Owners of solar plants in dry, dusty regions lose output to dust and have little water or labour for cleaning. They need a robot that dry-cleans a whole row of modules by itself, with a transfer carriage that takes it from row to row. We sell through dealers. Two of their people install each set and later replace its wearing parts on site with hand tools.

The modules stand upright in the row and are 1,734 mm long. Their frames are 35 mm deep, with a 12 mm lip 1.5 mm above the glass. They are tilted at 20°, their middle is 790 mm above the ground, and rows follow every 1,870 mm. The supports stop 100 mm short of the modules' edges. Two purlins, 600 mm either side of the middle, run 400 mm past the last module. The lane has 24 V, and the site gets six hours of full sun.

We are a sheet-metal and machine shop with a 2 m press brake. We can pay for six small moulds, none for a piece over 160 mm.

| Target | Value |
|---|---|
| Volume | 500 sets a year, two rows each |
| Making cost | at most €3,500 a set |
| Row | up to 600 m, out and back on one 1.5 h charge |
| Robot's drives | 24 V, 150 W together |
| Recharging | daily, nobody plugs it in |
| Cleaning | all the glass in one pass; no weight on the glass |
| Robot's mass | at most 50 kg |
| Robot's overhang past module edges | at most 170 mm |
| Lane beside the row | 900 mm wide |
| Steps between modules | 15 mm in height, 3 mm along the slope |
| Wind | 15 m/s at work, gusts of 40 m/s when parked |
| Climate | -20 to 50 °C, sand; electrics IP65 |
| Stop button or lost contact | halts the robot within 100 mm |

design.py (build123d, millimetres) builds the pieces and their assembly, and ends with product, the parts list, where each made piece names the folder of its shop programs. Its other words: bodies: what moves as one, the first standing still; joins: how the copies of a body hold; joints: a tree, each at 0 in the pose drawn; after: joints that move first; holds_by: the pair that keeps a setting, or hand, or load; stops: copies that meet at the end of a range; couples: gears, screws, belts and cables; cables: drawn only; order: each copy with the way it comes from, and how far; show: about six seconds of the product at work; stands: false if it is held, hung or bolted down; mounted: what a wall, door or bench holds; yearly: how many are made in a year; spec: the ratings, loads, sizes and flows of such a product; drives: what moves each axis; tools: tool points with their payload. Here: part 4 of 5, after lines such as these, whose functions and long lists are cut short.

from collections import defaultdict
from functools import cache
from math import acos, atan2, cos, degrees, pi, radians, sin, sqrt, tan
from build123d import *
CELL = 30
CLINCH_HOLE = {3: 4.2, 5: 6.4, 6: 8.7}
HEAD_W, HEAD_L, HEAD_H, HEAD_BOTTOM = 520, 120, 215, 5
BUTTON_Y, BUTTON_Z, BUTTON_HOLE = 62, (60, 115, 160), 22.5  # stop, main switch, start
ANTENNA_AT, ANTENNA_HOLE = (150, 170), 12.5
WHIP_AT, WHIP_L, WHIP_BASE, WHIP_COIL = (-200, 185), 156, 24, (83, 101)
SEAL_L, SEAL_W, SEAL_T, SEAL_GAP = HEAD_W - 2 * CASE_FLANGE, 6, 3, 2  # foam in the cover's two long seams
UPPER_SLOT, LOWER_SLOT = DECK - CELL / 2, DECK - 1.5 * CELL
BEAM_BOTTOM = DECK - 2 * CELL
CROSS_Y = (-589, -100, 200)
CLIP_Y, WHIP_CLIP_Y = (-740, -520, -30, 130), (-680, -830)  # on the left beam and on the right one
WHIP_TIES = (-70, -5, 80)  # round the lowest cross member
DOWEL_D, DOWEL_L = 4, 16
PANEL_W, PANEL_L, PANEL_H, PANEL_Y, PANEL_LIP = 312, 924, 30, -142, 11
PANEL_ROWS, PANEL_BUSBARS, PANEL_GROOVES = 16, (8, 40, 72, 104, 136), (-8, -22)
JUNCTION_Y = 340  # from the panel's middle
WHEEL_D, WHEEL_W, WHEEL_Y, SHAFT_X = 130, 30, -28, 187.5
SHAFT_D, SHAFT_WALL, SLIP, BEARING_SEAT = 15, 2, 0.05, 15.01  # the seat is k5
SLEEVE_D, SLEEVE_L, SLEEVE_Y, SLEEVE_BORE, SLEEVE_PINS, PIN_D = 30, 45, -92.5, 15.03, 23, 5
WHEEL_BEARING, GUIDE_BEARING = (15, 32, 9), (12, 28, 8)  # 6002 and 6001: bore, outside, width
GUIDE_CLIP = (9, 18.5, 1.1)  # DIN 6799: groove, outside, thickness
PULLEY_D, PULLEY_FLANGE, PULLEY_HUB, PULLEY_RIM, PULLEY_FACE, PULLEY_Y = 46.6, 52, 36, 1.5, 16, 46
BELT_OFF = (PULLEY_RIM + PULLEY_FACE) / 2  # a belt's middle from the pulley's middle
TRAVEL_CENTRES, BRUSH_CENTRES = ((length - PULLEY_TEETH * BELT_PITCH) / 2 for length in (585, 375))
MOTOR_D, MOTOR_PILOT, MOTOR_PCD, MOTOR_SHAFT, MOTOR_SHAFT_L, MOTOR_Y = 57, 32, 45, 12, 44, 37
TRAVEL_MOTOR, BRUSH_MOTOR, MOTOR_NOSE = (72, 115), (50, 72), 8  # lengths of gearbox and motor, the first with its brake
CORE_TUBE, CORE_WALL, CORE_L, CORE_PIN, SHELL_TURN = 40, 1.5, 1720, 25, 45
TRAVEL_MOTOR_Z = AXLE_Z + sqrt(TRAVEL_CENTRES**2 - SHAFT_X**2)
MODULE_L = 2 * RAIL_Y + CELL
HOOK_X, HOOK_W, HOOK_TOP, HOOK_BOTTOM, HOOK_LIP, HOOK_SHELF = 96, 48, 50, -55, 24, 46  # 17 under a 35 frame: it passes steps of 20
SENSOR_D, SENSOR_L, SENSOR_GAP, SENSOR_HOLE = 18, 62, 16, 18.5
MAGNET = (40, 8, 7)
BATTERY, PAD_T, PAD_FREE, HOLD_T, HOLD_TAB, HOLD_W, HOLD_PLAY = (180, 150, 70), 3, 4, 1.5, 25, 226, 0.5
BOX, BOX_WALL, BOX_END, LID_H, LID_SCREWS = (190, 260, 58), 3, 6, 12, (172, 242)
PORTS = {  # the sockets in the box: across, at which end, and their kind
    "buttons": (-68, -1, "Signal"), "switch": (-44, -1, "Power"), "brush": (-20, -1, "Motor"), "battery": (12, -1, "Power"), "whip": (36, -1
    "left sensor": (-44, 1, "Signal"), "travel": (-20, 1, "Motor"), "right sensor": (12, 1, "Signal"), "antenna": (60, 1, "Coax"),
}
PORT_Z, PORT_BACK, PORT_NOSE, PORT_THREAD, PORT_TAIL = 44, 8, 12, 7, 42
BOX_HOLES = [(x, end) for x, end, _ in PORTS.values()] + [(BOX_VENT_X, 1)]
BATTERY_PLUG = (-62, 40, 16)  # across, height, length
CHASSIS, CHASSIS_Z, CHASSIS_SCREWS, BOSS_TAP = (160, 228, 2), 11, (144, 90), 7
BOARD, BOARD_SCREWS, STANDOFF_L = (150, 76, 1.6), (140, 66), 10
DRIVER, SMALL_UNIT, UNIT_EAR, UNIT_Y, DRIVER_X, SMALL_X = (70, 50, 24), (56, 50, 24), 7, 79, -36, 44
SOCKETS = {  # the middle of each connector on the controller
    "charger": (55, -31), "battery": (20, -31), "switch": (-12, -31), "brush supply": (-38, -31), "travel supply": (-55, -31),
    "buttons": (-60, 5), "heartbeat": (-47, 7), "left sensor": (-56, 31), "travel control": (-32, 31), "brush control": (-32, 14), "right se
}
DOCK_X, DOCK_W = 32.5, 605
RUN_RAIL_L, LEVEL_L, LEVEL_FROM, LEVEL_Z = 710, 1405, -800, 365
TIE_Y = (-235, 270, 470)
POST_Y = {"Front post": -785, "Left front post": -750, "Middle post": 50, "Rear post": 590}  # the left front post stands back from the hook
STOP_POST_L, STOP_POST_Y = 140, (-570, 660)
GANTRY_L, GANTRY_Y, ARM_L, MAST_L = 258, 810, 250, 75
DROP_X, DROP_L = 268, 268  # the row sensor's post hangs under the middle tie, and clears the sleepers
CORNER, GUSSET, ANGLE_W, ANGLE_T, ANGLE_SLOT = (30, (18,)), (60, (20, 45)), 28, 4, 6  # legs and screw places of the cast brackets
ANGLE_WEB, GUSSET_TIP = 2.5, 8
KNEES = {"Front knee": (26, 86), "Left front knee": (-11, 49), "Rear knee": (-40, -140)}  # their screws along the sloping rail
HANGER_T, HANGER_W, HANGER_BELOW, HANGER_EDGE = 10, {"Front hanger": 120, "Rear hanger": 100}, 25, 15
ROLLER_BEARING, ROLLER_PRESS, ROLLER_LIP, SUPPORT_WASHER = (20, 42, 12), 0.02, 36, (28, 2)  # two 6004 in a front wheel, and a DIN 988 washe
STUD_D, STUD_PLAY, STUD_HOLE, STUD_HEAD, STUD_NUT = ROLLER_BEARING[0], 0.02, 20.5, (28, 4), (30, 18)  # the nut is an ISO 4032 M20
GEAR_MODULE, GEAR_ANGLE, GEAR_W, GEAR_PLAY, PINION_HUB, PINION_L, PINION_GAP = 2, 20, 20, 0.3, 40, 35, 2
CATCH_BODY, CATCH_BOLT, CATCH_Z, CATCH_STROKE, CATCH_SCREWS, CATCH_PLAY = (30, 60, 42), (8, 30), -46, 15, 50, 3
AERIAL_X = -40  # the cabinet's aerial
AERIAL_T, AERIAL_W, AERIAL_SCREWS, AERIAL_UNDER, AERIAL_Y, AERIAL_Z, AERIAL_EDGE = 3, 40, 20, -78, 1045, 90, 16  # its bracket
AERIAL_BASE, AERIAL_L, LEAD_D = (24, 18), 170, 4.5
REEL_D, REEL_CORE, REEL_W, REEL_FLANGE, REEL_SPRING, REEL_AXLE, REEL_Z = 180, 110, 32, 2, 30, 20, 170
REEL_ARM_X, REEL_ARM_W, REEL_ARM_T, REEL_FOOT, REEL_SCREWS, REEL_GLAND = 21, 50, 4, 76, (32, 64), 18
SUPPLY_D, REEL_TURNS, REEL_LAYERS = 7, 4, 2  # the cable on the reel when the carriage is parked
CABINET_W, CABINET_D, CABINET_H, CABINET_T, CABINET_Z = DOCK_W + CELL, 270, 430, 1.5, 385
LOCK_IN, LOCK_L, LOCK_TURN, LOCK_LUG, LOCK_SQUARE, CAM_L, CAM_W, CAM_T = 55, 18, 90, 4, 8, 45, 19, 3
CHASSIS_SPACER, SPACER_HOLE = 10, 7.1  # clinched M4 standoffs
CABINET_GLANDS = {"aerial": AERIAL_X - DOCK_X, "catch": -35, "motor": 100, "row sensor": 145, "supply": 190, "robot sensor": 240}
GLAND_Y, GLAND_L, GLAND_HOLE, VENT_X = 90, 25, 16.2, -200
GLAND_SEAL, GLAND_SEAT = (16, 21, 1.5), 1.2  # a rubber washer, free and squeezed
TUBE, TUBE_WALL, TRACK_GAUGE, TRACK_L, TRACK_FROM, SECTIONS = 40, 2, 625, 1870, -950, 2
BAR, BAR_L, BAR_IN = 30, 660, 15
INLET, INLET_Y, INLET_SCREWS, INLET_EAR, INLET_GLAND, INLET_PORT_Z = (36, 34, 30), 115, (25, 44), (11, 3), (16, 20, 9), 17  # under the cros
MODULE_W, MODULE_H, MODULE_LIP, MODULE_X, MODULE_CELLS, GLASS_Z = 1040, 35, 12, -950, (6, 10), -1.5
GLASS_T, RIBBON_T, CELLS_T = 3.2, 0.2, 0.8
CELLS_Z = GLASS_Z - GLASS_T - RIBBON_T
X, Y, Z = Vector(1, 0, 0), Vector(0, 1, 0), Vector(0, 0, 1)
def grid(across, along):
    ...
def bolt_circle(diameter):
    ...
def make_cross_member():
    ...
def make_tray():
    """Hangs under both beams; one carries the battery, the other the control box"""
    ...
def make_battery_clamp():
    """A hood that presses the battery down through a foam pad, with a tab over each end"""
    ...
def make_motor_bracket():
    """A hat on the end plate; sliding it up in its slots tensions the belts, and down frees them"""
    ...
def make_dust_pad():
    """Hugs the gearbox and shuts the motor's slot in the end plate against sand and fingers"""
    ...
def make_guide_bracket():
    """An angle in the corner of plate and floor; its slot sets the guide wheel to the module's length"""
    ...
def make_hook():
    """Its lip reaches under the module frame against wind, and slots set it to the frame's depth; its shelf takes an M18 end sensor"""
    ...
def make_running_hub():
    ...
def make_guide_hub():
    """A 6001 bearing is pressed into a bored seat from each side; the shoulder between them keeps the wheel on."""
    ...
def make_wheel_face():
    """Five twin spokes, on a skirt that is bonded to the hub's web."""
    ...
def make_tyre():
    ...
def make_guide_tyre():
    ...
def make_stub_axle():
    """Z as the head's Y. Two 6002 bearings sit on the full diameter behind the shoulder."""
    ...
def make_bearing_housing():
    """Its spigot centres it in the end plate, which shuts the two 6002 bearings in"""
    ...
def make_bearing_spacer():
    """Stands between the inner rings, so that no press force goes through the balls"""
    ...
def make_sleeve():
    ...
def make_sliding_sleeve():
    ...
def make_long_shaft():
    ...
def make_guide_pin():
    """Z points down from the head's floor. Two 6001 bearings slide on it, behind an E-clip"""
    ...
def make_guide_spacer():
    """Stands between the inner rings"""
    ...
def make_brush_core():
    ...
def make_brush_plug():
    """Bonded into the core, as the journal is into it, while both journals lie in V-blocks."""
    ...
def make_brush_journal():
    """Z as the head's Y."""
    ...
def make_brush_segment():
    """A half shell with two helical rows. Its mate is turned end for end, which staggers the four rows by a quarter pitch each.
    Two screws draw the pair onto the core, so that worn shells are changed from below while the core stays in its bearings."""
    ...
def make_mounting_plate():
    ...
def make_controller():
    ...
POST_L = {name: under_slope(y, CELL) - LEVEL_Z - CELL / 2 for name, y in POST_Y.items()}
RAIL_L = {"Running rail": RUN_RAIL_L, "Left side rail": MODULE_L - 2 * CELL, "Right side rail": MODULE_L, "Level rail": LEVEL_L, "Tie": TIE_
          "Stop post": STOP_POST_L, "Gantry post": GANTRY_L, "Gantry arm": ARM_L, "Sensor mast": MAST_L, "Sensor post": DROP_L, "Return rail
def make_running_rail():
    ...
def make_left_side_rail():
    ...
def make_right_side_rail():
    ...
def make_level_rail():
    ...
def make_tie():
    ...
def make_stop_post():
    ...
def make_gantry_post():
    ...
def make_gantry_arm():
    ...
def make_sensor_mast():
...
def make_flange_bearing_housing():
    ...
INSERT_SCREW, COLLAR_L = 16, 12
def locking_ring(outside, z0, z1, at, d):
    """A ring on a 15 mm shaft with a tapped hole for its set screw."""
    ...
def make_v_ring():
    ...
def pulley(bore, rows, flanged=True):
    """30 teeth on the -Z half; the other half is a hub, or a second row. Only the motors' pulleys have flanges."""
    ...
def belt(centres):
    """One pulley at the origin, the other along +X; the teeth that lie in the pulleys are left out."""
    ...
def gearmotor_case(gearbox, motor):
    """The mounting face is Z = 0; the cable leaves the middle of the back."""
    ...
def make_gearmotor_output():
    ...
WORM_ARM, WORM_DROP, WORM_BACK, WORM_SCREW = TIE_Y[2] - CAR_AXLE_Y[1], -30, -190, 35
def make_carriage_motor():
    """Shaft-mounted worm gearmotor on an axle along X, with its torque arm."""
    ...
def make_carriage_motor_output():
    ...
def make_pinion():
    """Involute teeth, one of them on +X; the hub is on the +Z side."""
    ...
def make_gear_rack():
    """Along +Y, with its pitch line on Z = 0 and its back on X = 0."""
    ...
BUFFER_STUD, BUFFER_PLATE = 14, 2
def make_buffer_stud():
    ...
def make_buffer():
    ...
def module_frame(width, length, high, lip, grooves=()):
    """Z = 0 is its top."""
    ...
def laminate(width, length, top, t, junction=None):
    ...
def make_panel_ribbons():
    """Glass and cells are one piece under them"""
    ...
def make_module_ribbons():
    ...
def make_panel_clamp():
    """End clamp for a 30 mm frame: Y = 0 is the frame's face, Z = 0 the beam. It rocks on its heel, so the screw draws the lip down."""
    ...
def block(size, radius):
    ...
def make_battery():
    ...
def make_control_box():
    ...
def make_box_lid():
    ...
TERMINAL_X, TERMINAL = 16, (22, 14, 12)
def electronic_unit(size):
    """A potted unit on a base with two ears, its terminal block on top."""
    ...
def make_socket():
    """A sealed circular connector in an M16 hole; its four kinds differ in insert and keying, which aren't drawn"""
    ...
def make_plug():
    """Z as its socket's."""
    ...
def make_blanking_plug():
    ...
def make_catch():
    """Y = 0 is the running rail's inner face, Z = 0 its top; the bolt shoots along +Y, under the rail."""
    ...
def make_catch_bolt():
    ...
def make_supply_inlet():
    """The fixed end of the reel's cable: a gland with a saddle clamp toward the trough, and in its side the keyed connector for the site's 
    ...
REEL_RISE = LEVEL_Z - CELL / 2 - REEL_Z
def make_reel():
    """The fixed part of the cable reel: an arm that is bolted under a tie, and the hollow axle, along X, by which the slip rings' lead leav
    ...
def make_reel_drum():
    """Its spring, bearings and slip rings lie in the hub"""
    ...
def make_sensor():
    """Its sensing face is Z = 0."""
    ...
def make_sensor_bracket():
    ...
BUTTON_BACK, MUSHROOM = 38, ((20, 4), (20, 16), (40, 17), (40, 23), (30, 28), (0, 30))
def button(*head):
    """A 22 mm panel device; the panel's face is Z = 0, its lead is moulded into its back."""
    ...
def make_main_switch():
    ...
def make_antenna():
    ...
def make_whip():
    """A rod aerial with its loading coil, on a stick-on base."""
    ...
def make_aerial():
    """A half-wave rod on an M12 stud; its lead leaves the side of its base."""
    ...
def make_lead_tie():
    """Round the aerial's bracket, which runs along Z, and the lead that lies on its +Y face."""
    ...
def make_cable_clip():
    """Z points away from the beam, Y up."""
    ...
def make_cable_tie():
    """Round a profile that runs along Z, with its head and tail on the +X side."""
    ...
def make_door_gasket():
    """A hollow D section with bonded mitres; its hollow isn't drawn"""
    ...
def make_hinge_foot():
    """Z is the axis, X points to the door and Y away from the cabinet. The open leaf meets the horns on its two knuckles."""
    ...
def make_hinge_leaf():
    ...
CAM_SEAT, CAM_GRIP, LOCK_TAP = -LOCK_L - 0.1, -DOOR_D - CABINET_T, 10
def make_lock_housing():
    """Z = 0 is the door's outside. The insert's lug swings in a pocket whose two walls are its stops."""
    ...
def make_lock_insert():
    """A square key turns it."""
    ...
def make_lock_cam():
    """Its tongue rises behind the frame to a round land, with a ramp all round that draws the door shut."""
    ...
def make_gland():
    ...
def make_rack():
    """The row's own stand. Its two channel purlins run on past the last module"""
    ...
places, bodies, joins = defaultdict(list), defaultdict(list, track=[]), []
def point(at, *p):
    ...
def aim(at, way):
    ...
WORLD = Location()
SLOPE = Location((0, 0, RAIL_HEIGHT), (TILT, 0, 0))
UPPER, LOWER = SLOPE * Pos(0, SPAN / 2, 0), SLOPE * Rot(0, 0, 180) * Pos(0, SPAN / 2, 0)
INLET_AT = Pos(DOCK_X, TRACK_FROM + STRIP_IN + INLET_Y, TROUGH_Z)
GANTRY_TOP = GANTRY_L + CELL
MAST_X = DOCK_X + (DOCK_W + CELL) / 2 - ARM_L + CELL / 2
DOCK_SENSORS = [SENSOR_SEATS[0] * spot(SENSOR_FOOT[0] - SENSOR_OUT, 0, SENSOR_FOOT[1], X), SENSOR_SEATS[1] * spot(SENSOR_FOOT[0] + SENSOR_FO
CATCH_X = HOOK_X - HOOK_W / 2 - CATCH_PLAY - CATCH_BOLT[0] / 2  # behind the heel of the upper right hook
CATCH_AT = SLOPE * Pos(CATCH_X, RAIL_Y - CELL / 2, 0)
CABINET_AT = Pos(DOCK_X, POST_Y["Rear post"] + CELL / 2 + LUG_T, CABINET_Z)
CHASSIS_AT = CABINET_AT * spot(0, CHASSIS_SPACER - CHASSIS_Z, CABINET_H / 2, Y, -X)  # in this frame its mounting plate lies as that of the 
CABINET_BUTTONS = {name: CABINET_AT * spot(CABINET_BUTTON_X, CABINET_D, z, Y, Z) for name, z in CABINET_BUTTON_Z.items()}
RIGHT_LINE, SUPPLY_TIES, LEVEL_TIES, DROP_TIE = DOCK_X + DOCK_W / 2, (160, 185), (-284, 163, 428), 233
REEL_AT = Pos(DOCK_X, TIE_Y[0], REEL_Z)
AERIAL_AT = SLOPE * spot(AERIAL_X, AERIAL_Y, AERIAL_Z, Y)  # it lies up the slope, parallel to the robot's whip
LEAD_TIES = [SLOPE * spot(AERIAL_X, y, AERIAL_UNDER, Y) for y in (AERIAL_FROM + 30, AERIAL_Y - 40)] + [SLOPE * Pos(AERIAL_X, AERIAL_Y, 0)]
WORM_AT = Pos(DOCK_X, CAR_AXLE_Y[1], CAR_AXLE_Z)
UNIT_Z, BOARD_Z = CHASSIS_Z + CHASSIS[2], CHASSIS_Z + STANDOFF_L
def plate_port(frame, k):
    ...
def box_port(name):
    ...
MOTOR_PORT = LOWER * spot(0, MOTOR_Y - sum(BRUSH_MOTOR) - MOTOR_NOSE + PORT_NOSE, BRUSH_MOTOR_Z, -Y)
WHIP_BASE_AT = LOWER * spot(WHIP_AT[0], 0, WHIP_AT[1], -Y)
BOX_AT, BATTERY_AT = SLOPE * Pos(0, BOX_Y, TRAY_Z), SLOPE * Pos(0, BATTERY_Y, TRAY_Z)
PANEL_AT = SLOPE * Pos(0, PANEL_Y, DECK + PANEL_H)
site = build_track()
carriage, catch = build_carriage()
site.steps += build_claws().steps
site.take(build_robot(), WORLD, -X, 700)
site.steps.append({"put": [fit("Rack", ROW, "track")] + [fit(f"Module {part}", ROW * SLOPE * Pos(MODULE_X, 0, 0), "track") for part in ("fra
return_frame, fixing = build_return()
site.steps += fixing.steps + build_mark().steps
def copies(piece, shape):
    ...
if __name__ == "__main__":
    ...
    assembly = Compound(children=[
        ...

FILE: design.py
        *copies("Cross member", make_cross_member()),  # Cross member
        *copies("Tray", make_tray()),  # Tray
        *copies("Battery clamp", make_battery_clamp()),  # Battery clamp
        *copies("Motor bracket", make_motor_bracket()),  # Motor bracket
        *copies("Dust pad", make_dust_pad()),  # Dust pad
        *copies("Guide bracket", make_guide_bracket()),  # Guide bracket
        *copies("Hook", make_hook()),  # Hook
        *copies("Running hub", make_running_hub()),  # Running hub
        *copies("Guide hub", make_guide_hub()),  # Guide hub
        *copies("Wheel face", make_wheel_face()),  # Wheel face
        *copies("Tyre", make_tyre()),  # Tyre
        *copies("Guide tyre", make_guide_tyre()),  # Guide tyre
        *copies("Stub axle", make_stub_axle()),  # Stub axle
        *copies("Bearing housing", make_bearing_housing()),  # Bearing housing
        *copies("Bearing spacer", make_bearing_spacer()),  # Bearing spacer
        *copies("Sleeve", make_sleeve()),  # Sleeve
        *copies("Sliding sleeve", make_sliding_sleeve()),  # Sliding sleeve
        *copies("Long shaft", make_long_shaft()),  # Long shaft
        *copies("Guide pin", make_guide_pin()),  # Guide pin
        *copies("Guide spacer", make_guide_spacer()),  # Guide spacer
        *copies("Brush core", make_brush_core()),  # Brush core
        *copies("Brush plug", make_brush_plug()),  # Brush plug
        *copies("Brush journal", make_brush_journal()),  # Brush journal
        *copies("Mounting plate", make_mounting_plate()),  # Mounting plate
        *copies("Controller", make_controller()),  # Controller
        *copies("Running rail", make_running_rail()),  # Running rail
        *copies("Left side rail", make_left_side_rail()),  # Left side rail
        *copies("Right side rail", make_right_side_rail()),  # Right side rail
        *copies("Level rail", make_level_rail()),  # Level rail
        *copies("Tie", make_tie()),  # Tie
        *copies("Stop post", make_stop_post()),  # Stop post
        *copies("Gantry post", make_gantry_post()),  # Gantry post
        *copies("Gantry arm", make_gantry_arm()),  # Gantry arm
        *copies("Sensor mast", make_sensor_mast()),  # Sensor mast
        *copies("Sensor post", make_sensor_post()),  # Sensor post
        *copies("Return rail", make_return_rail()),  # Return rail
        *copies("Return tie", make_return_tie()),  # Return tie
        *copies("Front post", make_front_post()),  # Front post
        *copies("Left front post", make_left_front_post()),  # Left front post
        *copies("Middle post", make_middle_post()),  # Middle post
        *copies("Rear post", make_rear_post()),  # Rear post
        *copies("Front knee", make_front_knee()),  # Front knee
        *copies("Left front knee", make_left_front_knee()),  # Left front knee
        *copies("Rear knee", make_rear_knee()),  # Rear knee
        *copies("Front hanger", make_front_hanger()),  # Front hanger
        *copies("Rear hanger", make_rear_hanger()),  # Rear hanger
        *copies("Claw", make_claw()),  # Claw
        *copies("Buffer bracket", make_buffer_bracket()),  # Buffer bracket
        *copies("Mark bracket", make_mark_bracket()),  # Mark bracket
        *copies("Aerial bracket", make_aerial_bracket()),  # Aerial bracket
        *copies("Drive axle", make_drive_axle()),  # Drive axle
        *copies("Rear wheel", make_rear_wheel()),  # Rear wheel
        *copies("Front wheel", make_front_wheel()),  # Front wheel
        *copies("Wheel stud", make_wheel_stud()),  # Wheel stud
        *copies("Stud flange", make_stud_flange()),  # Stud flange
        *copies("Cabinet back", make_cabinet_back()),  # Cabinet back
        *copies("Cabinet front", make_cabinet_front()),  # Cabinet front
        *copies("Cabinet lug", make_cabinet_lug()),  # Cabinet lug
        *copies("Cabinet door", make_cabinet_door()),  # Cabinet door
        *copies("Track tube", make_track_tube()),  # Track tube
        *copies("Floor tube", make_floor_tube()),  # Floor tube
        *copies("Sleeper", make_sleeper()),  # Sleeper
        *copies("Crossbar", make_crossbar()),  # Crossbar
        *copies("Upright", make_upright()),  # Upright
        *copies("Cable strip", make_cable_strip()),  # Cable strip
        *copies("Splice", make_splice()),  # Splice
        *copies("Foot", make_foot()),  # Foot
        *copies("Flag", make_flag()),  # Flag
        *copies("Travel motor", gearmotor_case(*TRAVEL_MOTOR)),  # Travel motor
        *copies("Travel motor output", make_gearmotor_output()),  # Travel motor output
        *copies("Brush motor", gearmotor_case(*BRUSH_MOTOR)),  # Brush motor
        *copies("Brush motor output", make_gearmotor_output()),  # Brush motor output
        *copies("Travel pulley", pulley(MOTOR_SHAFT, 2)),  # Travel pulley
        *copies("Brush pulley", pulley(MOTOR_SHAFT, 1)),  # Brush pulley
        *copies("Pulley", pulley(SHAFT_D, 1, flanged=False)),  # Pulley
        *copies("Travel belt", belt(TRAVEL_CENTRES)),  # Travel belt
        *copies("Brush belt", belt(BRUSH_CENTRES)),  # Brush belt
        *copies("Wheel bearing inner", bearing_inner(*WHEEL_BEARING)),  # Wheel bearing inner
        *copies("Wheel bearing outer", bearing_outer(*WHEEL_BEARING)),  # Wheel bearing outer
        *copies("Guide bearing inner", bearing_inner(*GUIDE_BEARING)),  # Guide bearing inner
        *copies("Guide bearing outer", bearing_outer(*GUIDE_BEARING)),  # Guide bearing outer
        *copies("Roller bearing inner", bearing_inner(*ROLLER_BEARING)),  # Roller bearing inner
        *copies("Roller bearing outer", bearing_outer(*ROLLER_BEARING)),  # Roller bearing outer
        *copies("Flange bearing housing", make_flange_bearing_housing()),  # Flange bearing housing
        *copies("Flange bearing insert", locking_ring(22, 1, 19, INSERT_SCREW, 4)),  # Flange bearing insert
        *copies("Set collar", locking_ring(25, 0, COLLAR_L, COLLAR_L / 2, 6)),  # Set collar
        *copies("V-ring", make_v_ring()),  # V-ring
        *copies("Guide clip", e_clip(*GUIDE_CLIP)),  # Guide clip
        *copies("Key 5x22", key(SHAFT_D)),  # Key 5x22
        *copies("Key 4x22", key(MOTOR_SHAFT)),  # Key 4x22
        *copies("Spring pin 5x30", spring_pin(SLEEVE_D)),  # Spring pin 5x30
        *copies("Spring pin 5x40", spring_pin(CORE_TUBE)),  # Spring pin 5x40
        *copies("Brush segment", make_brush_segment()),  # Brush segment
        *copies("Panel frame", module_frame(PANEL_W, PANEL_L, PANEL_H, PANEL_LIP, PANEL_GROOVES)),  # Panel frame
        *copies("Panel cells", laminate(PANEL_W, PANEL_L, GLASS_Z, GLASS_T + CELLS_T, JUNCTION_Y)),  # Panel cells
        *copies("Panel ribbons", make_panel_ribbons()),  # Panel ribbons
        *copies("Panel clamp", make_panel_clamp()),  # Panel clamp
        *copies("Battery", make_battery()),  # Battery
        *copies("Battery pad", block((BATTERY[0] - 20, BATTERY[1] - 20, PAD_FREE), 5)),  # Battery pad
        *copies("Cover seal", block((SEAL_L - 2, SEAL_W, SEAL_T), 0.5)),  # Cover seal
        *copies("Control box", make_control_box()),  # Control box
        *copies("Box lid", make_box_lid()),  # Box lid
        *copies("Motor driver", electronic_unit(DRIVER)),  # Motor driver
        *copies("Modem", electronic_unit(SMALL_UNIT)),  # Modem
        *copies("Solar charger", electronic_unit(SMALL_UNIT)),  # Solar charger
        *copies("Signal socket", make_socket()),  # Signal socket
        *copies("Signal plug", make_plug()),  # Signal plug
        *copies("Power socket", make_socket()),  # Power socket
        *copies("Power plug", make_plug()),  # Power plug
        *copies("Motor socket", make_socket()),  # Motor socket
        *copies("Motor plug", make_plug()),  # Motor plug
        *copies("Coax socket", make_socket()),  # Coax socket
        *copies("Coax plug", make_plug()),  # Coax plug
        *copies("Blanking plug", make_blanking_plug()),  # Blanking plug
        *copies("Magnet", block(MAGNET, 0.5)),  # Magnet

        *copies("Catch", make_catch()),  # Catch
        *copies("Catch bolt", make_catch_bolt()),  # Catch bolt
        *copies("Buffer", make_buffer()),  # Buffer
        *copies("Buffer stud", make_buffer_stud()),  # Buffer stud
        *copies("Supply inlet", make_supply_inlet()),  # Supply inlet
        *copies("Reel", make_reel()),  # Reel
        *copies("Reel drum", make_reel_drum()),  # Reel drum
        *copies("End sensor", make_sensor()),  # End sensor
        *copies("Dock sensor", make_sensor()),  # Dock sensor
        *copies("Row sensor", make_sensor()),  # Row sensor
        *copies("Sensor nut", nut(SENSOR_D, 24, 4)),  # Sensor nut
        *copies("Sensor bracket", make_sensor_bracket()),  # Sensor bracket
        *copies("Stop button", button(*MUSHROOM)),  # Stop button
        *copies("Main switch", make_main_switch()),  # Main switch
        *copies("Start button", button((20, 3), (20, 4.5), (0, 4.5))),  # Start button
        *copies("Button nut", nut(22, 25, 4)),  # Button nut
        *copies("Antenna", make_antenna()),  # Antenna
        *copies("Antenna nut", nut(12, 17, 4)),  # Antenna nut
        *copies("Whip antenna", make_whip()),  # Whip antenna
        *copies("Aerial", make_aerial()),  # Aerial
        *copies("Cable clip", make_cable_clip()),  # Cable clip
        *copies("Cable tie", make_cable_tie()),  # Cable tie
        *copies("Lead tie", make_lead_tie()),  # Lead tie
        *copies("Corner bracket", cast_bracket(*CORNER)),  # Corner bracket
        *copies("Gusset", cast_bracket(*GUSSET, GUSSET_TIP, webs=1)),  # Gusset
        *copies("Door gasket", make_door_gasket()),  # Door gasket
        *copies("Hinge foot", make_hinge_foot()),  # Hinge foot
        *copies("Hinge leaf", make_hinge_leaf()),  # Hinge leaf
        *copies("Lock housing", make_lock_housing()),  # Lock housing
        *copies("Lock insert", make_lock_insert()),  # Lock insert
        *copies("Lock cam", make_lock_cam()),  # Lock cam
        *copies("Gland", make_gland()),  # Gland
        *copies("Gland seal", plain_ring(*GLAND_SEAL)),  # Gland seal
        *copies("Gland nut", nut(16, 22, 5)),  # Gland nut
        *copies("Vent plug", make_blanking_plug()),  # Vent plug
        *copies("Carriage driver", electronic_unit(DRIVER)),  # Carriage driver
        *copies("Catch driver", electronic_unit(DRIVER)),  # Catch driver
        *copies("Radio", electronic_unit(SMALL_UNIT)),  # Radio
        *copies("Carriage motor", make_carriage_motor()),  # Carriage motor
        *copies("Carriage motor output", make_carriage_motor_output()),  # Carriage motor output
        *copies("Pinion", make_pinion()),  # Pinion
        *copies("Gear rack", make_gear_rack()),  # Gear rack
        *copies("Rack", make_rack()),  # Rack
        *copies("Module frame", module_frame(MODULE_W, MODULE_L, MODULE_H, MODULE_LIP)),  # Module frame
        *copies("Module glass", laminate(MODULE_W, MODULE_L, GLASS_Z, GLASS_T)),  # Module glass
        *copies("Module cells", laminate(MODULE_W, MODULE_L, CELLS_Z, CELLS_T)),  # Module cells
        *copies("Module ribbons", make_module_ribbons()),  # Module ribbons
        *copies("Slot nut M5", slot_nut(5)),  # Slot nut M5
        *copies("Slot nut M6", slot_nut(6)),  # Slot nut M6
        *copies("Slot nut M8", slot_nut(8)),  # Slot nut M8
        *copies("Clinch nut M3", clinch_nut(3)),  # Clinch nut M3
        *copies("Clinch nut M5", clinch_nut(5)),  # Clinch nut M5
        *copies("Clinch nut M6", clinch_nut(6)),  # Clinch nut M6
        *copies("Lock nut M4", nut(4, 7, 3.2, 1.8)),  # Lock nut M4
        *copies("Lock nut M6", nut(6, 10, 5.2, 1.8)),  # Lock nut M6
        *copies("Nut M20", nut(STUD_D, *STUD_NUT)),  # Nut M20
        *copies("Standoff", plain_ring(3, 4.2, STANDOFF_L)),  # Standoff
        *copies("Chassis standoff", plain_ring(4, SPACER_HOLE, CHASSIS_SPACER)),  # Chassis standoff
        *copies("Tube sleeve", plain_ring(6.4, 12, TUBE - 2 * TUBE_WALL - 0.3)),  # Tube sleeve
        *copies("Bar sleeve", plain_ring(6.4, 12, BAR - 2 * TUBE_WALL - 0.3)),  # Bar sleeve
        *copies("Washer M5", plain_ring(5.3, 10, 1)),  # Washer M5
        *copies("Washer M6", plain_ring(6.4, 12, 1.6)),  # Washer M6
        *copies("Washer M8", plain_ring(8.4, 16, 1.6)),  # Washer M8
        *copies("Support washer", plain_ring(STUD_D, *SUPPORT_WASHER)),  # Support washer
        *copies("Dowel", make_dowel()),  # Dowel
        *copies("Tapping screw 4.2x13", tapping_screw(4.2, 13)),  # Tapping screw 4.2x13
        *copies("Tapping screw 5.5x32", tapping_screw(5.5, 32)),  # Tapping screw 5.5x32
        *copies("Cup square bolt", make_cup_square_bolt()),  # Cup square bolt
        *copies("Hex bolt M8x16", make_hex_bolt()),  # Hex bolt M8x16
        *copies("Button screw M5x12", button_screw(5, 12)),  # Button screw M5x12
        *copies("Button screw M6x16", button_screw(6, 16)),  # Button screw M6x16
        *copies("Button screw M8x10", button_screw(8, 10)),  # Button screw M8x10
        *copies("Button screw M8x20", button_screw(8, 20)),  # Button screw M8x20
        *copies("Cap screw M3x6", cap_screw(3, 6)),  # Cap screw M3x6
        *copies("Cap screw M4x16", cap_screw(4, 16)),  # Cap screw M4x16
        *copies("Cap screw M4x55", cap_screw(4, 55)),  # Cap screw M4x55
        *copies("Cap screw M4x8", cap_screw(4, 8)),  # Cap screw M4x8
        *copies("Cap screw M5x10", cap_screw(5, 10)),  # Cap screw M5x10
        *copies("Cap screw M5x8", cap_screw(5, 8)),  # Cap screw M5x8
        *copies("Cap screw M6x10", cap_screw(6, 10)),  # Cap screw M6x10
        *copies("Cap screw M6x12", cap_screw(6, 12)),  # Cap screw M6x12
        *copies("Cap screw M6x14", cap_screw(6, 14)),  # Cap screw M6x14
        *copies("Cap screw M6x16", cap_screw(6, 16)),  # Cap screw M6x16
        *copies("Cap screw M6x25", cap_screw(6, 25)),  # Cap screw M6x25
        *copies("Cap screw M6x40", cap_screw(6, 40)),  # Cap screw M6x40
        *copies("Cap screw M6x80", cap_screw(6, 80)),  # Cap screw M6x80
        *copies("Cap screw M8x25", cap_screw(8, 25)),  # Cap screw M8x25
        *copies("Set screw M4x4", set_screw(4, 4)),  # Set screw M4x4
        *copies("Set screw M5x10", set_screw(5, 10)),  # Set screw M5x10
        *copies("Set screw M5x6", set_screw(5, 6)),  # Set screw M5x6
        *copies("Set screw M6x16", set_screw(6, 16)),  # Set screw M6x16
        *copies("Set screw M6x5", set_screw(6, 5)),  # Set screw M6x5
    ])


# ---------------------------------------------------------------- product

def made(piece, material, finish):
    return {piece: {"folder": piece.lower().replace(" ", "_"), "material": material, "finish": finish}}


def family(material, finish, *names):
    return {name: entry for piece in names for name, entry in made(piece, material, finish).items()}


def bought(name, finish, material, grams, *threads, **words):
    return {"bought": name, "finish": finish, "material": material, "grams": grams, **({"threads": list(threads)} if threads else {}), **words}


def thread(d, start, end, pitch=None, male=False):
    return {"male": male, "d": d, "pitch": pitch or PITCH[d], "from": list(start), "to": list(end)}


def radial(d, z, outside, bore=SHAFT_D):
    return thread(d, (0, -outside / 2, z), (0, -bore / 2, z))


STAINLESS, BRIGHT, WHITE, GREY, ZINC, BLACK_STEEL = "stainless steel 304", "aluminium", "#f1efe6 paint", "#d5dbd8 paint", "zinc steel", "blackened steel"
MOTOR_THREADS = [thread(5, (x, y, 0), (x, y, -11)) for x, y in bolt_circle(MOTOR_PCD)]
BOX_THREADS = ([thread(4, (x, y, CHASSIS_Z), (x, y, CHASSIS_Z - BOSS_TAP)) for x, y in grid(*CHASSIS_SCREWS)] + [thread(4, (x, y, BOX[2]), (x, y, BOX[2] - 10)) for x, y in grid(*LID_SCREWS)]
               + [thread(16, (x, s * BOX[1] / 2, PORT_Z), (x, s * (BOX[1] / 2 - BOX_END), PORT_Z), 1.5) for x, s in BOX_HOLES])
BUTTON_THREAD, SENSOR_THREAD = thread(22, (0, 0, 0), (0, 0, -14), 1, True), thread(SENSOR_D, (0, 0, 3), (0, 0, SENSOR_L - 6), 1, True)
TRAVEL_UNIT = "brushless DC gear motor 24 V 90 W, 3000 rpm, 90:1, 15 N m, with power-off brake 0.3 N m, IP65"  # planetary, with Hall sensors
BRUSH_UNIT = "brushless DC gear motor 24 V 60 W, 3000 rpm, 10:1, with connector, IP65"
WORM_UNIT = "hollow-shaft worm gearmotor 24 V 40 W, 30 rpm, 6 N m, self-locking to 25 N m, with keyway, encoder and torque arm, IP65"
FLANGE_UNIT, PANEL_UNIT, ARRAY = "sealed flange bearing unit KFL002, bore 15", "framed solar panel 50 W, 32 cells, 18 V 2.8 A, with junction box IP67", "solar module on its rack"
CATCH_UNIT = "solenoid bolt actuator 24 V 20 W, stroke 15, shot by its spring, with bolt switch, 1500 N across, IP65"
BUFFER_UNIT = "rubber buffer 20 x 15 with M6 stud"
HINGE_UNIT = "die-cast zinc enclosure hinge 50 long with stainless pin and stop at 120 degrees"
LOCK_UNIT = "quarter-turn lock M22, 18 long, with square insert and friction O-ring, IP65"
REEL_UNIT = "spring cable reel without ratchet, 4.5 m of 2 x 1.5 PUR cable, pull 15 to 30 N, 2 slip rings 24 V 10 A, IP65"
INSERTS = {"Signal": "4 poles, A-coded, 24 V 4 A", "Power": "2 poles, L-coded, 24 V 16 A", "Motor": "3 + 7 poles, hybrid, 24 V 10 A", "Coax": "coaxial, 50 ohm"}
BOX_UNIT = "sealed polycarbonate enclosure IP65 260 x 190 x 70, with lid gasket and brass inserts"

pieces = {
    **family("aluminium 5052-H32", WHITE, "Upper cover", "Lower cover", "End plate", "Upper case", "Lower case"),
    **family("aluminium 5052-H32", GREY, "Cabinet back", "Cabinet front", "Cabinet lug"),
    **made("Cabinet door", "galvanised steel DX51D", GREY),
    **family("aluminium 5052-H32", BRIGHT, "Tray", "Battery clamp", "Motor bracket", "Mounting plate", "Mark bracket", "Aerial bracket", *KNEES),
    **family("aluminium 6063-T6", BRIGHT, "Beam", "Cross member", "Brush core", *RAIL_L, *POST_L),
    **family("aluminium 6061-T6", BRIGHT, "Bearing housing", "Bearing spacer", "Guide spacer", "Sleeve", "Sliding sleeve", "Brush plug", *HANGER_W),
    **family("steel C45", BLACK_STEEL, "Wheel stud", "Stud flange"),
    **family(STAINLESS, "stainless steel", "Guide bracket", "Hook", "Drive axle"),
    **made("Long shaft", STAINLESS, "stainless steel"),  # bright drawn tube; its ground ends lie greased in the sleeves' anodised bores
    **made("Dust pad", "foam", "black rubber"),
    **family("stainless steel 303", "stainless steel", "Stub axle", "Guide pin", "Brush journal"),
    **family("PA6-GF30", "black plastic", "Running hub", "Guide hub"),
    **made("Wheel face", "ASA", "#b9b9bd plastic"),
    **family("rubber EPDM", "black rubber", "Tyre", "Guide tyre"),
    **made("Controller", "FR4", "green plastic"),
    **family("mild steel S235", ZINC, "Claw", "Buffer bracket", "Front wheel", "Rear wheel", "Track tube", "Floor tube", "Sleeper", "Crossbar", "Upright", "Cable strip", "Splice", "Foot", "Flag"),
    "Travel motor": bought(TRAVEL_UNIT, "black paint", "steel", 1900, *MOTOR_THREADS),
    "Travel motor output": bought(TRAVEL_UNIT, "steel", "steel", 80),
    "Brush motor": bought(BRUSH_UNIT, "black paint", "steel", 1200, *MOTOR_THREADS, thread(12, (0, 0, -sum(BRUSH_MOTOR)), (0, 0, -sum(BRUSH_MOTOR) - MOTOR_NOSE), 1, True)),
    "Brush motor output": bought(BRUSH_UNIT, "steel", "steel", 80),
    "Travel pulley": bought("double timing pulley HTD 5M, 30 teeth, bore 12", BRIGHT, "aluminium", 145, radial(5, BELT_OFF, PULLEY_D, MOTOR_SHAFT)),
    "Brush pulley": bought("timing pulley HTD 5M, 30 teeth, bore 12", BRIGHT, "aluminium", 120, radial(5, BELT_OFF, PULLEY_HUB, MOTOR_SHAFT)),
    "Pulley": bought("timing pulley HTD 5M, 30 teeth, bore 15, without flanges", BRIGHT, "aluminium", 105, radial(5, BELT_OFF, PULLEY_HUB)),
    "Travel belt": bought("timing belt HTD 585-5M-15", "black rubber", "rubber CR", 33),
    "Brush belt": bought("timing belt HTD 375-5M-15", "black rubber", "rubber CR", 21),
    "Wheel bearing inner": {"bought": "BEARING 6002-2RS", "finish": "steel", "material": "steel"},
    "Wheel bearing outer": {"bought": "BEARING 6002-2RS", "finish": "steel", "material": "steel"},
    "Guide bearing inner": {"bought": "BEARING 6001-2RS", "finish": "steel", "material": "steel"},
    "Guide bearing outer": {"bought": "BEARING 6001-2RS", "finish": "steel", "material": "steel"},
    "Roller bearing inner": {"bought": "BEARING 6004-2RS", "finish": "steel", "material": "steel"},
    "Roller bearing outer": {"bought": "BEARING 6004-2RS", "finish": "steel", "material": "steel"},
    "Flange bearing housing": bought(FLANGE_UNIT, "zinc", "zinc", 70),
    "Flange bearing insert": bought(FLANGE_UNIT, "steel", "steel", 30, radial(4, INSERT_SCREW, 22)),
    "Set collar": bought("set collar DIN 705 A15", "stainless steel", STAINLESS, 28, radial(6, COLLAR_L / 2, 25)),
    "V-ring": bought("V-ring seal VA-20", "black rubber", "rubber NBR", 2),
    "Guide clip": {"bought": "DIN6799 9", "finish": "stainless steel", "material": "stainless spring steel 301"},
    "Key 5x22": bought("parallel key DIN 6885 A 5x5x22", "steel", "steel", 4),
    "Key 4x22": bought("parallel key DIN 6885 A 4x4x22", "steel", "steel", 3),
    "Spring pin 5x30": bought("spring pin ISO 8752 5x30", "stainless steel", STAINLESS, 3),
    "Spring pin 5x40": bought("spring pin ISO 8752 5x40", "stainless steel", STAINLESS, 4),
    # Only a segment's bristles bend; its shell is stiff
    "Brush segment": bought("half shell of a split roller brush 130 x 285, bore 40, staggered helical tufts of soft nylon bristles", "white plastic", "nylon bristles", 280, flexible=True),
    "Panel frame": bought(PANEL_UNIT, BRIGHT, "aluminium", 700),
    "Panel cells": bought(PANEL_UNIT, "#15151a plastic", "glass", 2550),
    "Panel ribbons": bought(PANEL_UNIT, "#e4e4e4 paint", "copper", 30),
    "Panel clamp": bought("solar module end clamp, 30 mm frame", BRIGHT, "aluminium", 55),
    "Battery": bought("LiFePO4 battery 24 V 12 Ah with protection board (BMS), thermistor and keyed plug, IP65", "#2456a8 plastic", "ABS", 2600),
    "Battery pad": bought("self-adhesive EPDM foam pad 160 x 130 x 4", "black rubber", "foam", 10),  # the clamp squeezes it by a quarter
    "Cover seal": bought("self-adhesive EPDM foam tape 6 x 3, 470 long", "black rubber", "foam", 1.5),  # squeezed by a third
    "Control box": bought(BOX_UNIT, "light grey plastic", "PC", 450, *BOX_THREADS),
    "Box lid": bought(BOX_UNIT, "light grey plastic", "PC", 210),
    "Motor driver": bought("brushless motor driver 24 V 8 A, Hall inputs, speed output, brake output, current limit", "black paint", "aluminium", 110),
    "Modem": bought("4G and LoRa modem 5 V 3 W, serial, with a heartbeat relay whose contact (24 V 1 A) opens after 0.3 s of silence", "dark grey paint", "aluminium", 70),
    "Solar charger": bought("boost MPPT solar charge controller, 12 to 24 V in, 28.8 V 2 A out, for LiFePO4", "#2456a8 paint", "aluminium", 90),
    **{f"{kind} socket": bought(f"sealed panel socket M12 for an M16 hole, {insert}, IP67", "chrome", "brass", 14, thread(16, (0, 0, 0), (0, 0, -PORT_BACK), 1.5, True), thread(12, (0, 0, 3.5), (0, 0, PORT_NOSE), 1, True))
       for kind, insert in INSERTS.items()},
    **{f"{kind} plug": bought(f"moulded cable plug M12, {insert}, IP67", "black plastic", "TPU", 14, thread(12, (0, 0, PORT_NOSE - PORT_THREAD), (0, 0, PORT_NOSE), 1)) for kind, insert in INSERTS.items()},
    "Blanking plug": bought("blanking plug M16 x 1.5 with seal, IP68", "black plastic", "PA6", 3, thread(16, (0, 0, 0), (0, 0, -8), 1.5, True)),
    "Magnet": bought("neodymium bar magnet 40 x 8 x 7, magnetised through the 7 mm, epoxy coated", "black plastic", "neodymium", 17),
    "Catch": bought(CATCH_UNIT, ZINC, "steel", 230),
    "Catch bolt": bought(CATCH_UNIT, "stainless steel", STAINLESS, 65),
    "Buffer": bought(BUFFER_UNIT, "black rubber", "rubber EPDM", 5),
    "Buffer stud": bought(BUFFER_UNIT, ZINC, "steel", 8, thread(6, (0, 0, 0), (0, 0, -BUFFER_STUD), male=True)),
    "Supply inlet": bought("power inlet box 36 x 34 x 30 with keyed plug connector, 2 poles, and strain-relief gland, 24 V 10 A, IP67", "black plastic", "PA6", 55),
    "Reel": bought(REEL_UNIT, ZINC, "steel", 550),
    "Reel drum": bought(REEL_UNIT, "grey paint", "steel", 1700),
    "End sensor": bought("magnetic proximity sensor M18, 24 V, 60 mm, IP67", "chrome", "brass", 55, SENSOR_THREAD),
    "Dock sensor": bought("photoelectric proximity sensor M18, 24 V, 150 mm, IP67", "chrome", "brass", 55, SENSOR_THREAD),
    "Row sensor": bought("inductive proximity sensor M18, 24 V, 8 mm, IP67", "chrome", "brass", 55, SENSOR_THREAD),
    "Sensor nut": bought("sensor nut M18x1", "chrome", "brass", 8, thread(SENSOR_D, (0, 0, 0), (0, 0, 4), 1)),
    "Sensor bracket": bought("sensor bracket for M18", "stainless steel", STAINLESS, 25),
    "Stop button": bought("emergency stop button 22 mm, latching, NC, 24 V 5 A, potted back with lead, IP67", "red plastic", "PA6", 50, BUTTON_THREAD),
    "Main switch": bought("rotary main switch 22 mm, 24 V 20 A, potted back with lead, IP67", "black plastic", "PA6", 45, BUTTON_THREAD),
    "Start button": bought("push button 22 mm, NO, 24 V 2 A, potted back with lead, IP67", "green plastic", "PA6", 30, BUTTON_THREAD),
    "Button nut": bought("panel nut M22x1", "chrome", "brass", 5, thread(22, (0, 0, 0), (0, 0, 4), 1)),
    "Antenna": bought("4G puck antenna, M12 stud, IP67", "black plastic", "ASA", 35, thread(12, (0, 0, 0), (0, 0, -12), 1, True)),
    "Antenna nut": bought("panel nut M12x1", "chrome", "brass", 4, thread(12, (0, 0, 0), (0, 0, 4), 1)),
    "Whip antenna": bought("LoRa whip antenna with self-adhesive base and lead, IP67", "black plastic", "ASA", 20),
    "Aerial": bought("LoRa half-wave rod antenna, M12 stud, with lead, IP67", "black plastic", "ASA", 40, thread(12, (0, 0, 0), (0, 0, -12), 1, True)),
    "Cable clip": bought("screw-on cable loop 24 mm", "black plastic", "PA6", 4),
    "Cable tie": bought("cable tie 3.6 x 150", "white plastic", "PA6", 0.7, flexible=True),
    "Lead tie": bought("cable tie 3.6 x 150", "white plastic", "PA6", 0.7, flexible=True),
    "Corner bracket": bought("die-cast corner bracket 30 x 30", BRIGHT, "aluminium", 20),
    "Gusset": bought("die-cast corner bracket 60 x 60 with one web", BRIGHT, "aluminium", 45),
    "Door gasket": bought("self-adhesive hollow D seal of EPDM foam 12 x 14, 50 N a metre at 25% squeeze, 1590 long", "black rubber", "foam", 50),
    "Hinge foot": bought(HINGE_UNIT, "black paint", "zinc", 80),
    "Hinge leaf": bought(HINGE_UNIT, "black paint", "zinc", 40),
    "Lock housing": bought(LOCK_UNIT, "chrome", "zinc", 35, BUTTON_THREAD),
    "Lock insert": bought(LOCK_UNIT, "chrome", "zinc", 22, thread(5, (0, 0, CAM_SEAT - CAM_T), (0, 0, CAM_SEAT - CAM_T + LOCK_TAP))),
    "Lock cam": bought("die-cast cam 45 with a lead-in ramp for a quarter-turn lock, 8 square", ZINC, "zinc", 34),
    "Gland": {"bought": "GLAND M16"},
    "Gland seal": bought("flat EPDM sealing washer for an M16 gland, 16 x 21 x 1.5", "black rubber", "rubber EPDM", 0.3),
    "Gland nut": bought("gland lock nut M16 x 1.5", "grey plastic", "PA6", 2, thread(16, (0, 0, 0), (0, 0, 5), 1.5)),
    "Vent plug": bought("membrane vent plug M16 x 1.5 with seal, IP68", "black plastic", "PA6", 3, thread(16, (0, 0, 0), (0, 0, -8), 1.5, True)),
    "Carriage driver": bought("DC motor driver 24 V 8 A, encoder input, speed output, current limit", "black paint", "aluminium", 110),
    "Catch driver": bought("solenoid driver 24 V 2 A, with holding current and switch input", "black paint", "aluminium", 100),
    "Radio": bought("LoRa radio 5 V 1 W, serial, with a heartbeat relay whose contact (24 V 1 A) opens after 0.3 s of silence", "dark grey paint", "aluminium", 70),
    "Carriage motor": bought(WORM_UNIT, "grey paint", "aluminium", 1900),
    "Carriage motor output": bought(WORM_UNIT, "steel", "steel", 170, radial(5, WORM_SCREW, 25)),
    "Pinion": bought("spur gear, module 2, 27 teeth, bore 15 with keyway, zinc plated", ZINC, "steel", 440, radial(5, (GEAR_W + PINION_L) / 2, PINION_HUB)),
    "Gear rack": bought("gear rack, module 2, 20 x 20, drilled, zinc plated", ZINC, "steel", 7700),
    "Rack": bought(ARRAY, BRIGHT, "aluminium", 9000, prop=True),
    "Module frame": bought(ARRAY, BRIGHT, "aluminium", 2500, prop=True),
    "Module glass": bought(ARRAY, "clear", "glass", 14000, prop=True),
    "Module cells": bought(ARRAY, "#101a38 plastic", "PET", 3000, prop=True),
    "Module ribbons": bought(ARRAY, "#d8dce4 paint", "copper", 200, prop=True),
    **{f"Slot nut M{d}": bought(f"T-slot nut M{d} with spring ball, for 8 mm slots", ZINC, "steel", 8, thread(d, (0, 0, -0.7), (0, 0, -8))) for d in (5, 6, 8)},
    **{f"Clinch nut M{d}": {"bought": f"CLINCH M{d}"} for d in CLINCH_HOLE},
    **{f"Washer M{d}": {"bought": f"ISO7089 M{d}", "finish": "stainless steel", "material": STAINLESS} for d in (5, 6, 8)},
    "Tube sleeve": bought("spacer sleeve 12 x 6.4 x 35.7", ZINC, "steel", 23),
    "Bar sleeve": bought("spacer sleeve 12 x 6.4 x 25.7", ZINC, "steel", 16),
    "Support washer": bought("support washer DIN 988 S 20 x 28 x 2", "stainless steel", STAINLESS, 5),
    "Nut M20": {"bought": "ISO4032 M20", "finish": BLACK_STEEL},  # black zinc flake, as stud and flange
    **{f"Lock nut M{d}": {"bought": f"ISO10511 M{d}", "finish": "stainless steel", "material": STAINLESS} for d in (4, 6)},
    "Standoff": {"bought": f"STANDOFF M3x{STANDOFF_L}"},
    "Chassis standoff": {"bought": f"STANDOFF M4x{CHASSIS_SPACER}"},
    "Dowel": {"bought": f"ISO2338 {DOWEL_D}x{DOWEL_L}", "finish": "stainless steel", "material": STAINLESS},
    "Cup square bolt": bought("cup square bolt DIN 603 M6x20", "stainless steel", STAINLESS, 7, thread(6, (0, 0, -4), (0, 0, -20), male=True)),
    # Screws in tapped metal and in slot nuts are fitted with medium threadlocker
    **{name: {"bought": f"{standard} {name.split()[-1]}", "finish": "stainless steel", "material": STAINLESS}
       for kind, standard in (("Cap screw", "ISO4762"), ("Button screw", "ISO7380"), ("Set screw", "ISO4026"), ("Hex bolt", "ISO4017"), ("Tapping screw", "TAPPING")) for name in places if name.startswith(kind)},
}


def cable(d, *legs, body="robot", finish="black rubber"):
    """Each leg: a frame, a point in it, and the direction there."""
    return {"d": d, "finish": finish, "through": [[body, point(frame, *p), aim(frame, way)] for frame, p, way in legs]}


def socket(name, at=BOX_AT):
    """The mouth of a connector; the power terminals, all on the -Y side, stand taller than the signal plugs."""
    x, y = SOCKETS[name]
    return at, (x, y, BOARD_Z + BOARD[2] + (12 if y < 0 else 7)), Z


def terminal(x, end, outer, way, at=BOX_AT):
    """The outer or inner face of the terminal block of a unit on a mounting plate."""
    return at, (x, end * (UNIT_Y + outer * TERMINAL[1] / 2), PORT_Z), way


def jumpers(at, body):
    """The leads from a controller to its two drivers and to its modem or radio."""
    return [
        cable(4.5, socket("travel supply", at), (at, (-46, 5, 56), Y), terminal(DRIVER_PORT - 6, 1, -1, Y, at), body=body, finish="red plastic"),
        cable(4.5, socket("brush supply", at), terminal(DRIVER_PORT - 6, -1, -1, -Y, at), body=body, finish="red plastic"),
        cable(3, socket("travel control", at), terminal(DRIVER_PORT + 6, 1, -1, Y, at), body=body, finish="grey plastic"),
        cable(3, socket("brush control", at), (at, (-22, -15, 54), -Y), terminal(DRIVER_PORT + 6, -1, -1, -Y, at), body=body, finish="grey plastic"),
        cable(3, socket("modem", at), terminal(UNIT_PORT + 6, 1, -1, Y, at), body=body, finish="grey plastic"),
        cable(3, socket("heartbeat", at), (at, (-25, 2, 47), X), (at, (22, 14, 50), X + Y), terminal(UNIT_PORT, 1, -1, Y, at), body=body, finish="yellow plastic"),
    ]


def inside(name):
    """The back of a socket in the control box."""
    return box_port(name), (0, 0, -PORT_BACK), Z


def tail(at, way):
    """Where the lead leaves the plug that is on the socket at this place."""
    return at, (0, 0, PORT_TAIL), way


def outside(name):
    return tail(box_port(name), Z)


def over_unit(name):
    x, end, _ = PORTS[name]
    return BOX_AT, (x, end * (UNIT_Y - DRIVER[1] / 2), PORT_Z + 2), Y * end


def along_beam(x, z, *ys):
    return [(SLOPE, (x, y, z), -Y) for y in ys]


def in_head(frame, k):
    return plate_port(frame, k), (0, 0, -PORT_BACK), -Z


def button_back(z, way, dz=0):
    return LOWER, (HEAD_W / 2 - BUTTON_BACK, BUTTON_Y, z + dz), way


def into_cabinet(name, way, *inside_it):
    """A drip loop, up through a gland in the cabinet's floor, and on by these points and directions over the mounting plate."""
    x = CABINET_GLANDS[name]
    return [(CABINET_AT, (x - DRIP * way.X, GLAND_Y - DRIP * way.Y, -GLAND_L - DRIP), way), *[(CABINET_AT, (x, GLAND_Y, z), Z) for z in (-GLAND_L, 15)], *[(CHASSIS_AT, *leg) for leg in inside_it]]


def down_the_back(name):
    return [(CABINET_AT, (CABINET_GLANDS[name], -6, z), -Z) for z in (CABINET_H - 10, 0)]


def onto_board(name):
    return socket(name)[1], -Z


def onto_unit(x, end):
    return (x, end * UNIT_Y, UNIT_Z + DRIVER[2] + TERMINAL[2]), -Z


def behind(name, way, up=0):
    return CABINET_BUTTONS[name], (up, 0, -BUTTON_BACK), way


def over_ties(x, *ys):
    return [(WORLD, (x, y, LEVEL_Z + CELL / 2 + 5), Y) for y in ys]


# Supply: the panel (50 W, 18 V, 2.8 A) charges the battery (24 V, 12 Ah) through the solar charger, which steps up to 28.8 V, and a 5 A fuse.
# 24 V switched: battery, 15 A fuse, main switch; through a 1 A fuse and a diode it feeds the end sensors (20 mA each), the relay coil and the 5 V converter.
# 24 V motor rail: behind the 16 A relay, whose coil current runs through the stop button and the modem's heartbeat contact; 6.6 A rated, 12 A peak; 1.5 mm2 cores.
# The controller senses that rail: it finds a welded relay, and after a stop it keeps the relay open until it is started again.
# 5 V, 1 A: microcontroller and modem; both sleep while robot and carriage are parked.
# Travel motor (3.8 A) and brush motor (2.5 A): each has its driver; one cable holds the three phases, the Hall leads and, for travel, the brake's pair.
# Travel brake (0.3 A): its driver lifts it from the motor rail, so it shuts at every stop, with the stop button and with a flat battery.
# End sensors and start button: inputs of the controller. Both antennas' leads go to the modem; the upper one has a loop so that the cover can be lifted.
# Carriage: the site's 24 V, 5 A is plugged into the inlet on the track. The reel's cable is clamped there, and the reel keeps it taut with 30 N at most;
# its slip rings lead on to the cabinet. That holds the same controller as the robot, with the supply on its battery terminal: fuse, main switch, 24 V for both sensors, 5 V for the radio.
# Its relay feeds the drivers of the worm gearmotor (2 A, with the encoder's leads) and of the catch (0.8 A, with the bolt switch's leads).
# The coil current runs through the cabinet's stop button and its radio's heartbeat contact. Each lead enters by a gland in the floor, and then gets its keyed plug.
# Heartbeats run both ways over LoRa, every 0.1 s, each only while the sender's own stop button is out; after 0.3 s of silence the receiver's contact opens,
# whatever the controller does. So either button, a lost link or a dead supply stops all four drives, the robot within 80 mm.
# The cabinet's radio has its aerial outside, on 1.7 m of lead.
# The encoder counts from the flags. The carriage moves only while the dock sensor sees the robot and the bolt is shot.
# The robot halts over the magnet under the first module, and leaves the row only while the cabinet reports the carriage on that row's flag; silence keeps it there.
# Either end sensor halts it there, and so does its count of Hall pulses if both miss the magnet.
# It slows at the dock's magnet and creeps onto the buffers, and presses on them again before the bolt is drawn.
IN_SLOT, DRIP = 3, 28  # a tied cable lies this deep in a profile's slot; the radius of a drip loop
CLIPPED = (CROSS_Y[2] + 20, *CLIP_Y[:0:-1], CROSS_Y[0] - 15)
DRIVER_PORT, UNIT_PORT = DRIVER_X + TERMINAL_X, SMALL_X + TERMINAL_X
WOUND_D = [REEL_CORE + (2 * layer + 1) * SUPPLY_D for layer in range(REEL_LAYERS)]


def wound():
    """The turns on the reel, from where the cable runs on at the bottom to the last turn on the core."""
    steps = 4 * REEL_TURNS
    for layer, d in enumerate(reversed(WOUND_D)):
        for k in range(steps):
            across = (REEL_W - SUPPLY_D) * (k / steps - 0.5) * (-1) ** layer
            yield REEL_AT * Rot(90 * k, 0, 0), (across, 0, -d / 2), Y


TRAILING = cable(SUPPLY_D, (INLET_AT, (0, INLET[1] / 2 + INLET_GLAND[1], INLET_GLAND[2]), Y), (INLET_AT, (4, 120, SUPPLY_D / 2 + 1), Y), body="track")
TRAILING["through"] += cable(SUPPLY_D, *wound(), body="carriage")["through"] + cable(SUPPLY_D, (REEL_AT, ((SUPPLY_D - REEL_W) / 2, 0, -REEL_CORE / 2), Y + Z), body="reel")["through"]
cables = [
    cable(8, outside("travel"), (UPPER, (0, MOTOR_Y - sum(TRAVEL_MOTOR) - MOTOR_NOSE, TRAVEL_MOTOR_Z), Y)),
    cable(8, outside("brush"), *along_beam(-105, 196, *CLIPPED[:-1]), (SLOPE, (-78, -615, 198), X * 0.5 - Y), tail(MOTOR_PORT, -Z)),

    cable(6, outside("battery"), *along_beam(-105, 207, *CLIPPED[:3]), (SLOPE, (-90, -125, 203), X * 0.3 - Y), (BATTERY_AT, (BATTERY_PLUG[0], BATTERY[1] / 2 + BATTERY_PLUG[2], BATTERY_PLUG[1]), -Y)),
    cable(6, outside("panel"), (PANEL_AT, (UNIT_PORT, JUNCTION_Y + 25, -15), -Y)),
    cable(6, outside("switch"), *along_beam(-117, 196, *CLIPPED, CLIP_Y[0]), tail(plate_port(LOWER, 1), -Z)),
    cable(4.5, outside("buttons"), *along_beam(-117, 207, *CLIPPED, CLIP_Y[0]), tail(plate_port(LOWER, 0), -Z)),
    cable(3, outside("whip"), *along_beam(-111, 202, *CLIPPED[:-1]), (SLOPE, (-102, -560, 203), X * 0.5 - Y - Z * 0.1),
          *[(SLOPE, (x, CROSS_Y[0], LOWER_SLOT + CELL / 2 - 2), X) for x in (WHIP_TIES[0] + 6, WHIP_TIES[-1] + 4)], (SLOPE, (104, -606, 195), X * 0.4 - Y), *along_beam(112, 193, *WHIP_CLIP_Y),
          (SLOPE, (114, -862, 170), -Z - Y * 0.4), *[(LOWER, (WHIP_AT[0] + dx, -6, BEAM_BOTTOM - 5), -X) for dx in (68, 20)], (WHIP_BASE_AT, (0, 2 - WHIP_BASE / 2, 4), Y)),
    cable(4.5, outside("antenna"), tail(plate_port(UPPER, 0), -Z)),
    *[cable(4.5, outside(name), (UPPER, (s * 72, -115, 160), X * s * 0.4 + Y - Z * 0.3), (UPPER, (s * HOOK_X, WHEEL_Y, SENSOR_GAP + SENSOR_L), -Z)) for name, s in (("left sensor", -1), ("right sensor", 1))],
    cable(6, in_head(LOWER, 1), (LOWER, (140, 50, 140), X - Z * 0.6), button_back(BUTTON_Z[1], X)),
    cable(4.5, in_head(LOWER, 0), (LOWER, (150, 55, 180), X - Z * 0.3), button_back(BUTTON_Z[2], X, 4)),
    cable(3, button_back(BUTTON_Z[2], -X, -4), (LOWER, (204, 72, 135), -Z), (LOWER, (204, 72, 85), -Z), button_back(BUTTON_Z[0], X)),
    cable(4.5, in_head(UPPER, 0), (UPPER, (150, 40, 200), X), (UPPER, (225, 45, 165), -Z), (UPPER, (180, 50, 130), -X), (UPPER, (ANTENNA_AT[0], HEAD_L - 12, ANTENNA_AT[1]), Y)),
    cable(8, terminal(DRIVER_PORT, 1, 1, Y), inside("travel")),
    cable(8, terminal(DRIVER_PORT, -1, 1, -Y), inside("brush")),
    cable(6, terminal(UNIT_PORT, -1, 1, -Y), inside("panel")),
    cable(3, terminal(UNIT_PORT, 1, 1, Y), inside("antenna")),
    cable(3, terminal(UNIT_PORT - 6, 1, -1, -Y), over_unit("whip"), inside("whip")),
    cable(6, socket("switch"), (BOX_AT, (-30, -52, 56), -X - Y * 0.8), inside("switch")),
    *[cable(d, socket(name), over_unit(name), inside(name)) for name, d in (("battery", 6), ("buttons", 4.5), ("left sensor", 4.5), ("right sensor", 4.5))],
    cable(4, socket("charger"), terminal(UNIT_PORT, -1, -1, -Y), finish="red plastic"),
    *jumpers(BOX_AT, "robot"),
    *jumpers(CHASSIS_AT, "carriage"),
    cable(6, socket("switch", CHASSIS_AT), (CHASSIS_AT, (-12, -31, 90), Z), (CHASSIS_AT, (-140, -18, 160), -X), behind("Main switch", Z), body="carriage"),
    cable(4.5, socket("buttons", CHASSIS_AT), (CHASSIS_AT, (-60, 5, 100), Z), (CHASSIS_AT, (-160, 30, 170), Y * 0.3 - X), behind("Start button", Z, -4), body="carriage"),
    cable(3, behind("Start button", -Z, 4), (CABINET_BUTTONS["Start button"], (37, 0, -BUTTON_BACK - 30), X), behind("Stop button", Z), body="carriage"),
    cable(5, (DOCK_SENSORS[0], (0, 0, SENSOR_L), Z), (SLOPE, (MAST_X, GANTRY_Y + 10, 392), -Y), (SLOPE, (MAST_X, GANTRY_Y - 22, 362), -Z), (SLOPE, (MAST_X + 35, GANTRY_Y - 22, 325), X - Z * 0.4),
          *[(SLOPE, (x, GANTRY_Y, GANTRY_TOP - IN_SLOT), X) for x in (232, 345)], (SLOPE, (364, GANTRY_Y - 10, 262), -Z - Y * 0.5),
          *[(SLOPE, (RIGHT_LINE + CELL / 2 + out, STOP_POST_Y[1], z), -Z) for out, z in ((10, 150), (-IN_SLOT, 107), (-IN_SLOT, 93), (10, 40))],
          (SLOPE, (366, STOP_POST_Y[1] - 10, -25), -Z - Y * 0.3), (WORLD, (366, POST_Y["Rear post"], 900), -Z),
          *[(WORLD, (RIGHT_LINE + CELL / 2 - IN_SLOT, POST_Y["Rear post"], z), -Z) for z in (800, 560)], (WORLD, (360, 615, 500), Y - Z), (WORLD, (358, 690, 385), Y * 0.2 - Z),
          *into_cabinet("robot sensor", -X, ((-200, -30, 100), X * 0.5 + Y), ((-50, 45, 95), X), onto_board("right sensor")), body="carriage"),
    cable(5, (DOCK_SENSORS[1], (0, 0, SENSOR_L), Z), *[(WORLD, (DROP_X + CELL / 2 - IN_SLOT, TIE_Y[1], DROP_TIE + dz), Z) for dz in (-10, 10)], (WORLD, (294, TIE_Y[1], 300), Z),
          (WORLD, (280, TIE_Y[1] + 35, 340), Y + Z * 0.7 - X * 0.7), *over_ties(DOCK_X + CABINET_GLANDS["row sensor"], TIE_Y[2] - 40, TIE_Y[2] + 20),
          *into_cabinet("row sensor", Y, ((-105, -10, 85), X * 0.6 + Y), onto_board("left sensor")), body="carriage"),
    cable(7, (WORM_AT, (0, WORM_BACK, WORM_DROP), -Y), (WORM_AT, (45, WORM_BACK - 45, 10), X + Z), *over_ties(DOCK_X + 90, TIE_Y[1] - 30, TIE_Y[2] + 20),
          *into_cabinet("motor", Y, ((-55, -115, 88), X + Y), onto_unit(DRIVER_PORT, -1)), body="carriage"),
    cable(5, (CATCH_AT, (0, -CATCH_BODY[1], CATCH_Z), -Y), (WORLD, (CATCH_X - 30, 660, 960), -Y - Z - X * 0.6), *down_the_back("catch"),
          *into_cabinet("catch", Y, ((40, -120, 125), Y), ((40, 10, 95), Y), ((10, 68, 90), Y * 0.4 - X), onto_unit(DRIVER_PORT, 1)), body="carriage"),
    TRAILING,
    cable(SUPPLY_D, (REEL_AT, (REEL_ARM_X + REEL_GLAND, 0, 0), X), (REEL_AT, (REEL_ARM_X + REEL_FOOT + 6, 0, REEL_RISE / 2), Z),
          *[(WORLD, (x, TIE_Y[0], LEVEL_Z - CELL / 2 + IN_SLOT + 1), X) for x in (SUPPLY_TIES[0] - 3, 240)],
          (WORLD, (300, TIE_Y[0], LEVEL_Z - 24), X), (WORLD, (352, TIE_Y[0] + 45, LEVEL_Z - 21), Y + Z * 0.2 + X * 0.2), (WORLD, (355, -130, LEVEL_Z - 2), Y + Z * 0.1),
          *[(WORLD, (RIGHT_LINE + CELL / 2 - IN_SLOT - 1, y, LEVEL_Z), Y) for y in (-70, LEVEL_TIES[-1] + 6)], (WORLD, (355, 480, LEVEL_Z - 2), Y - Z * 0.1), (WORLD, (352, 530, LEVEL_Z - 21), Y - Z * 0.2 - X * 0.3),
          (WORLD, (290, 570, LEVEL_Z - 24), Y * 0.4 - X), *into_cabinet("supply", Y, ((-140, -115, 125), X + Y * 0.6), ((-15, -65, 110), X + Y * 0.7 - Z * 0.6), onto_board("battery")), body="carriage"),
    cable(LEAD_D, (AERIAL_AT, (0, AERIAL_BASE[0] / 2, AERIAL_BASE[1] / 2), Y), (LEAD_TIES[2], (0, LEAD_D / 2, 0), -Z), (SLOPE, (AERIAL_X, AERIAL_Y + 4, AERIAL_UNDER - 4), -Y - Z),
          *[(at, (0, LEAD_D / 2, 0), -Z) for at in LEAD_TIES[1::-1]], (WORLD, (AERIAL_X, 680, 920), -Y - Z * 0.6), *down_the_back("aerial"),
          *into_cabinet("aerial", Y, ((70, -120, 125), Y), ((66, 30, 88), Y), onto_unit(UNIT_PORT, 1)), body="carriage"),
]


def hinge(name, on, at):
    return {"name": name, "type": "hinge", "on": on, "moves": name, "at": point(at, 0, 0, 0), "axis": aim(at, Z)}


def copy_in(body, piece, k=0):
    return [name for name in bodies[body] if name.rpartition("-")[0] == piece][k]
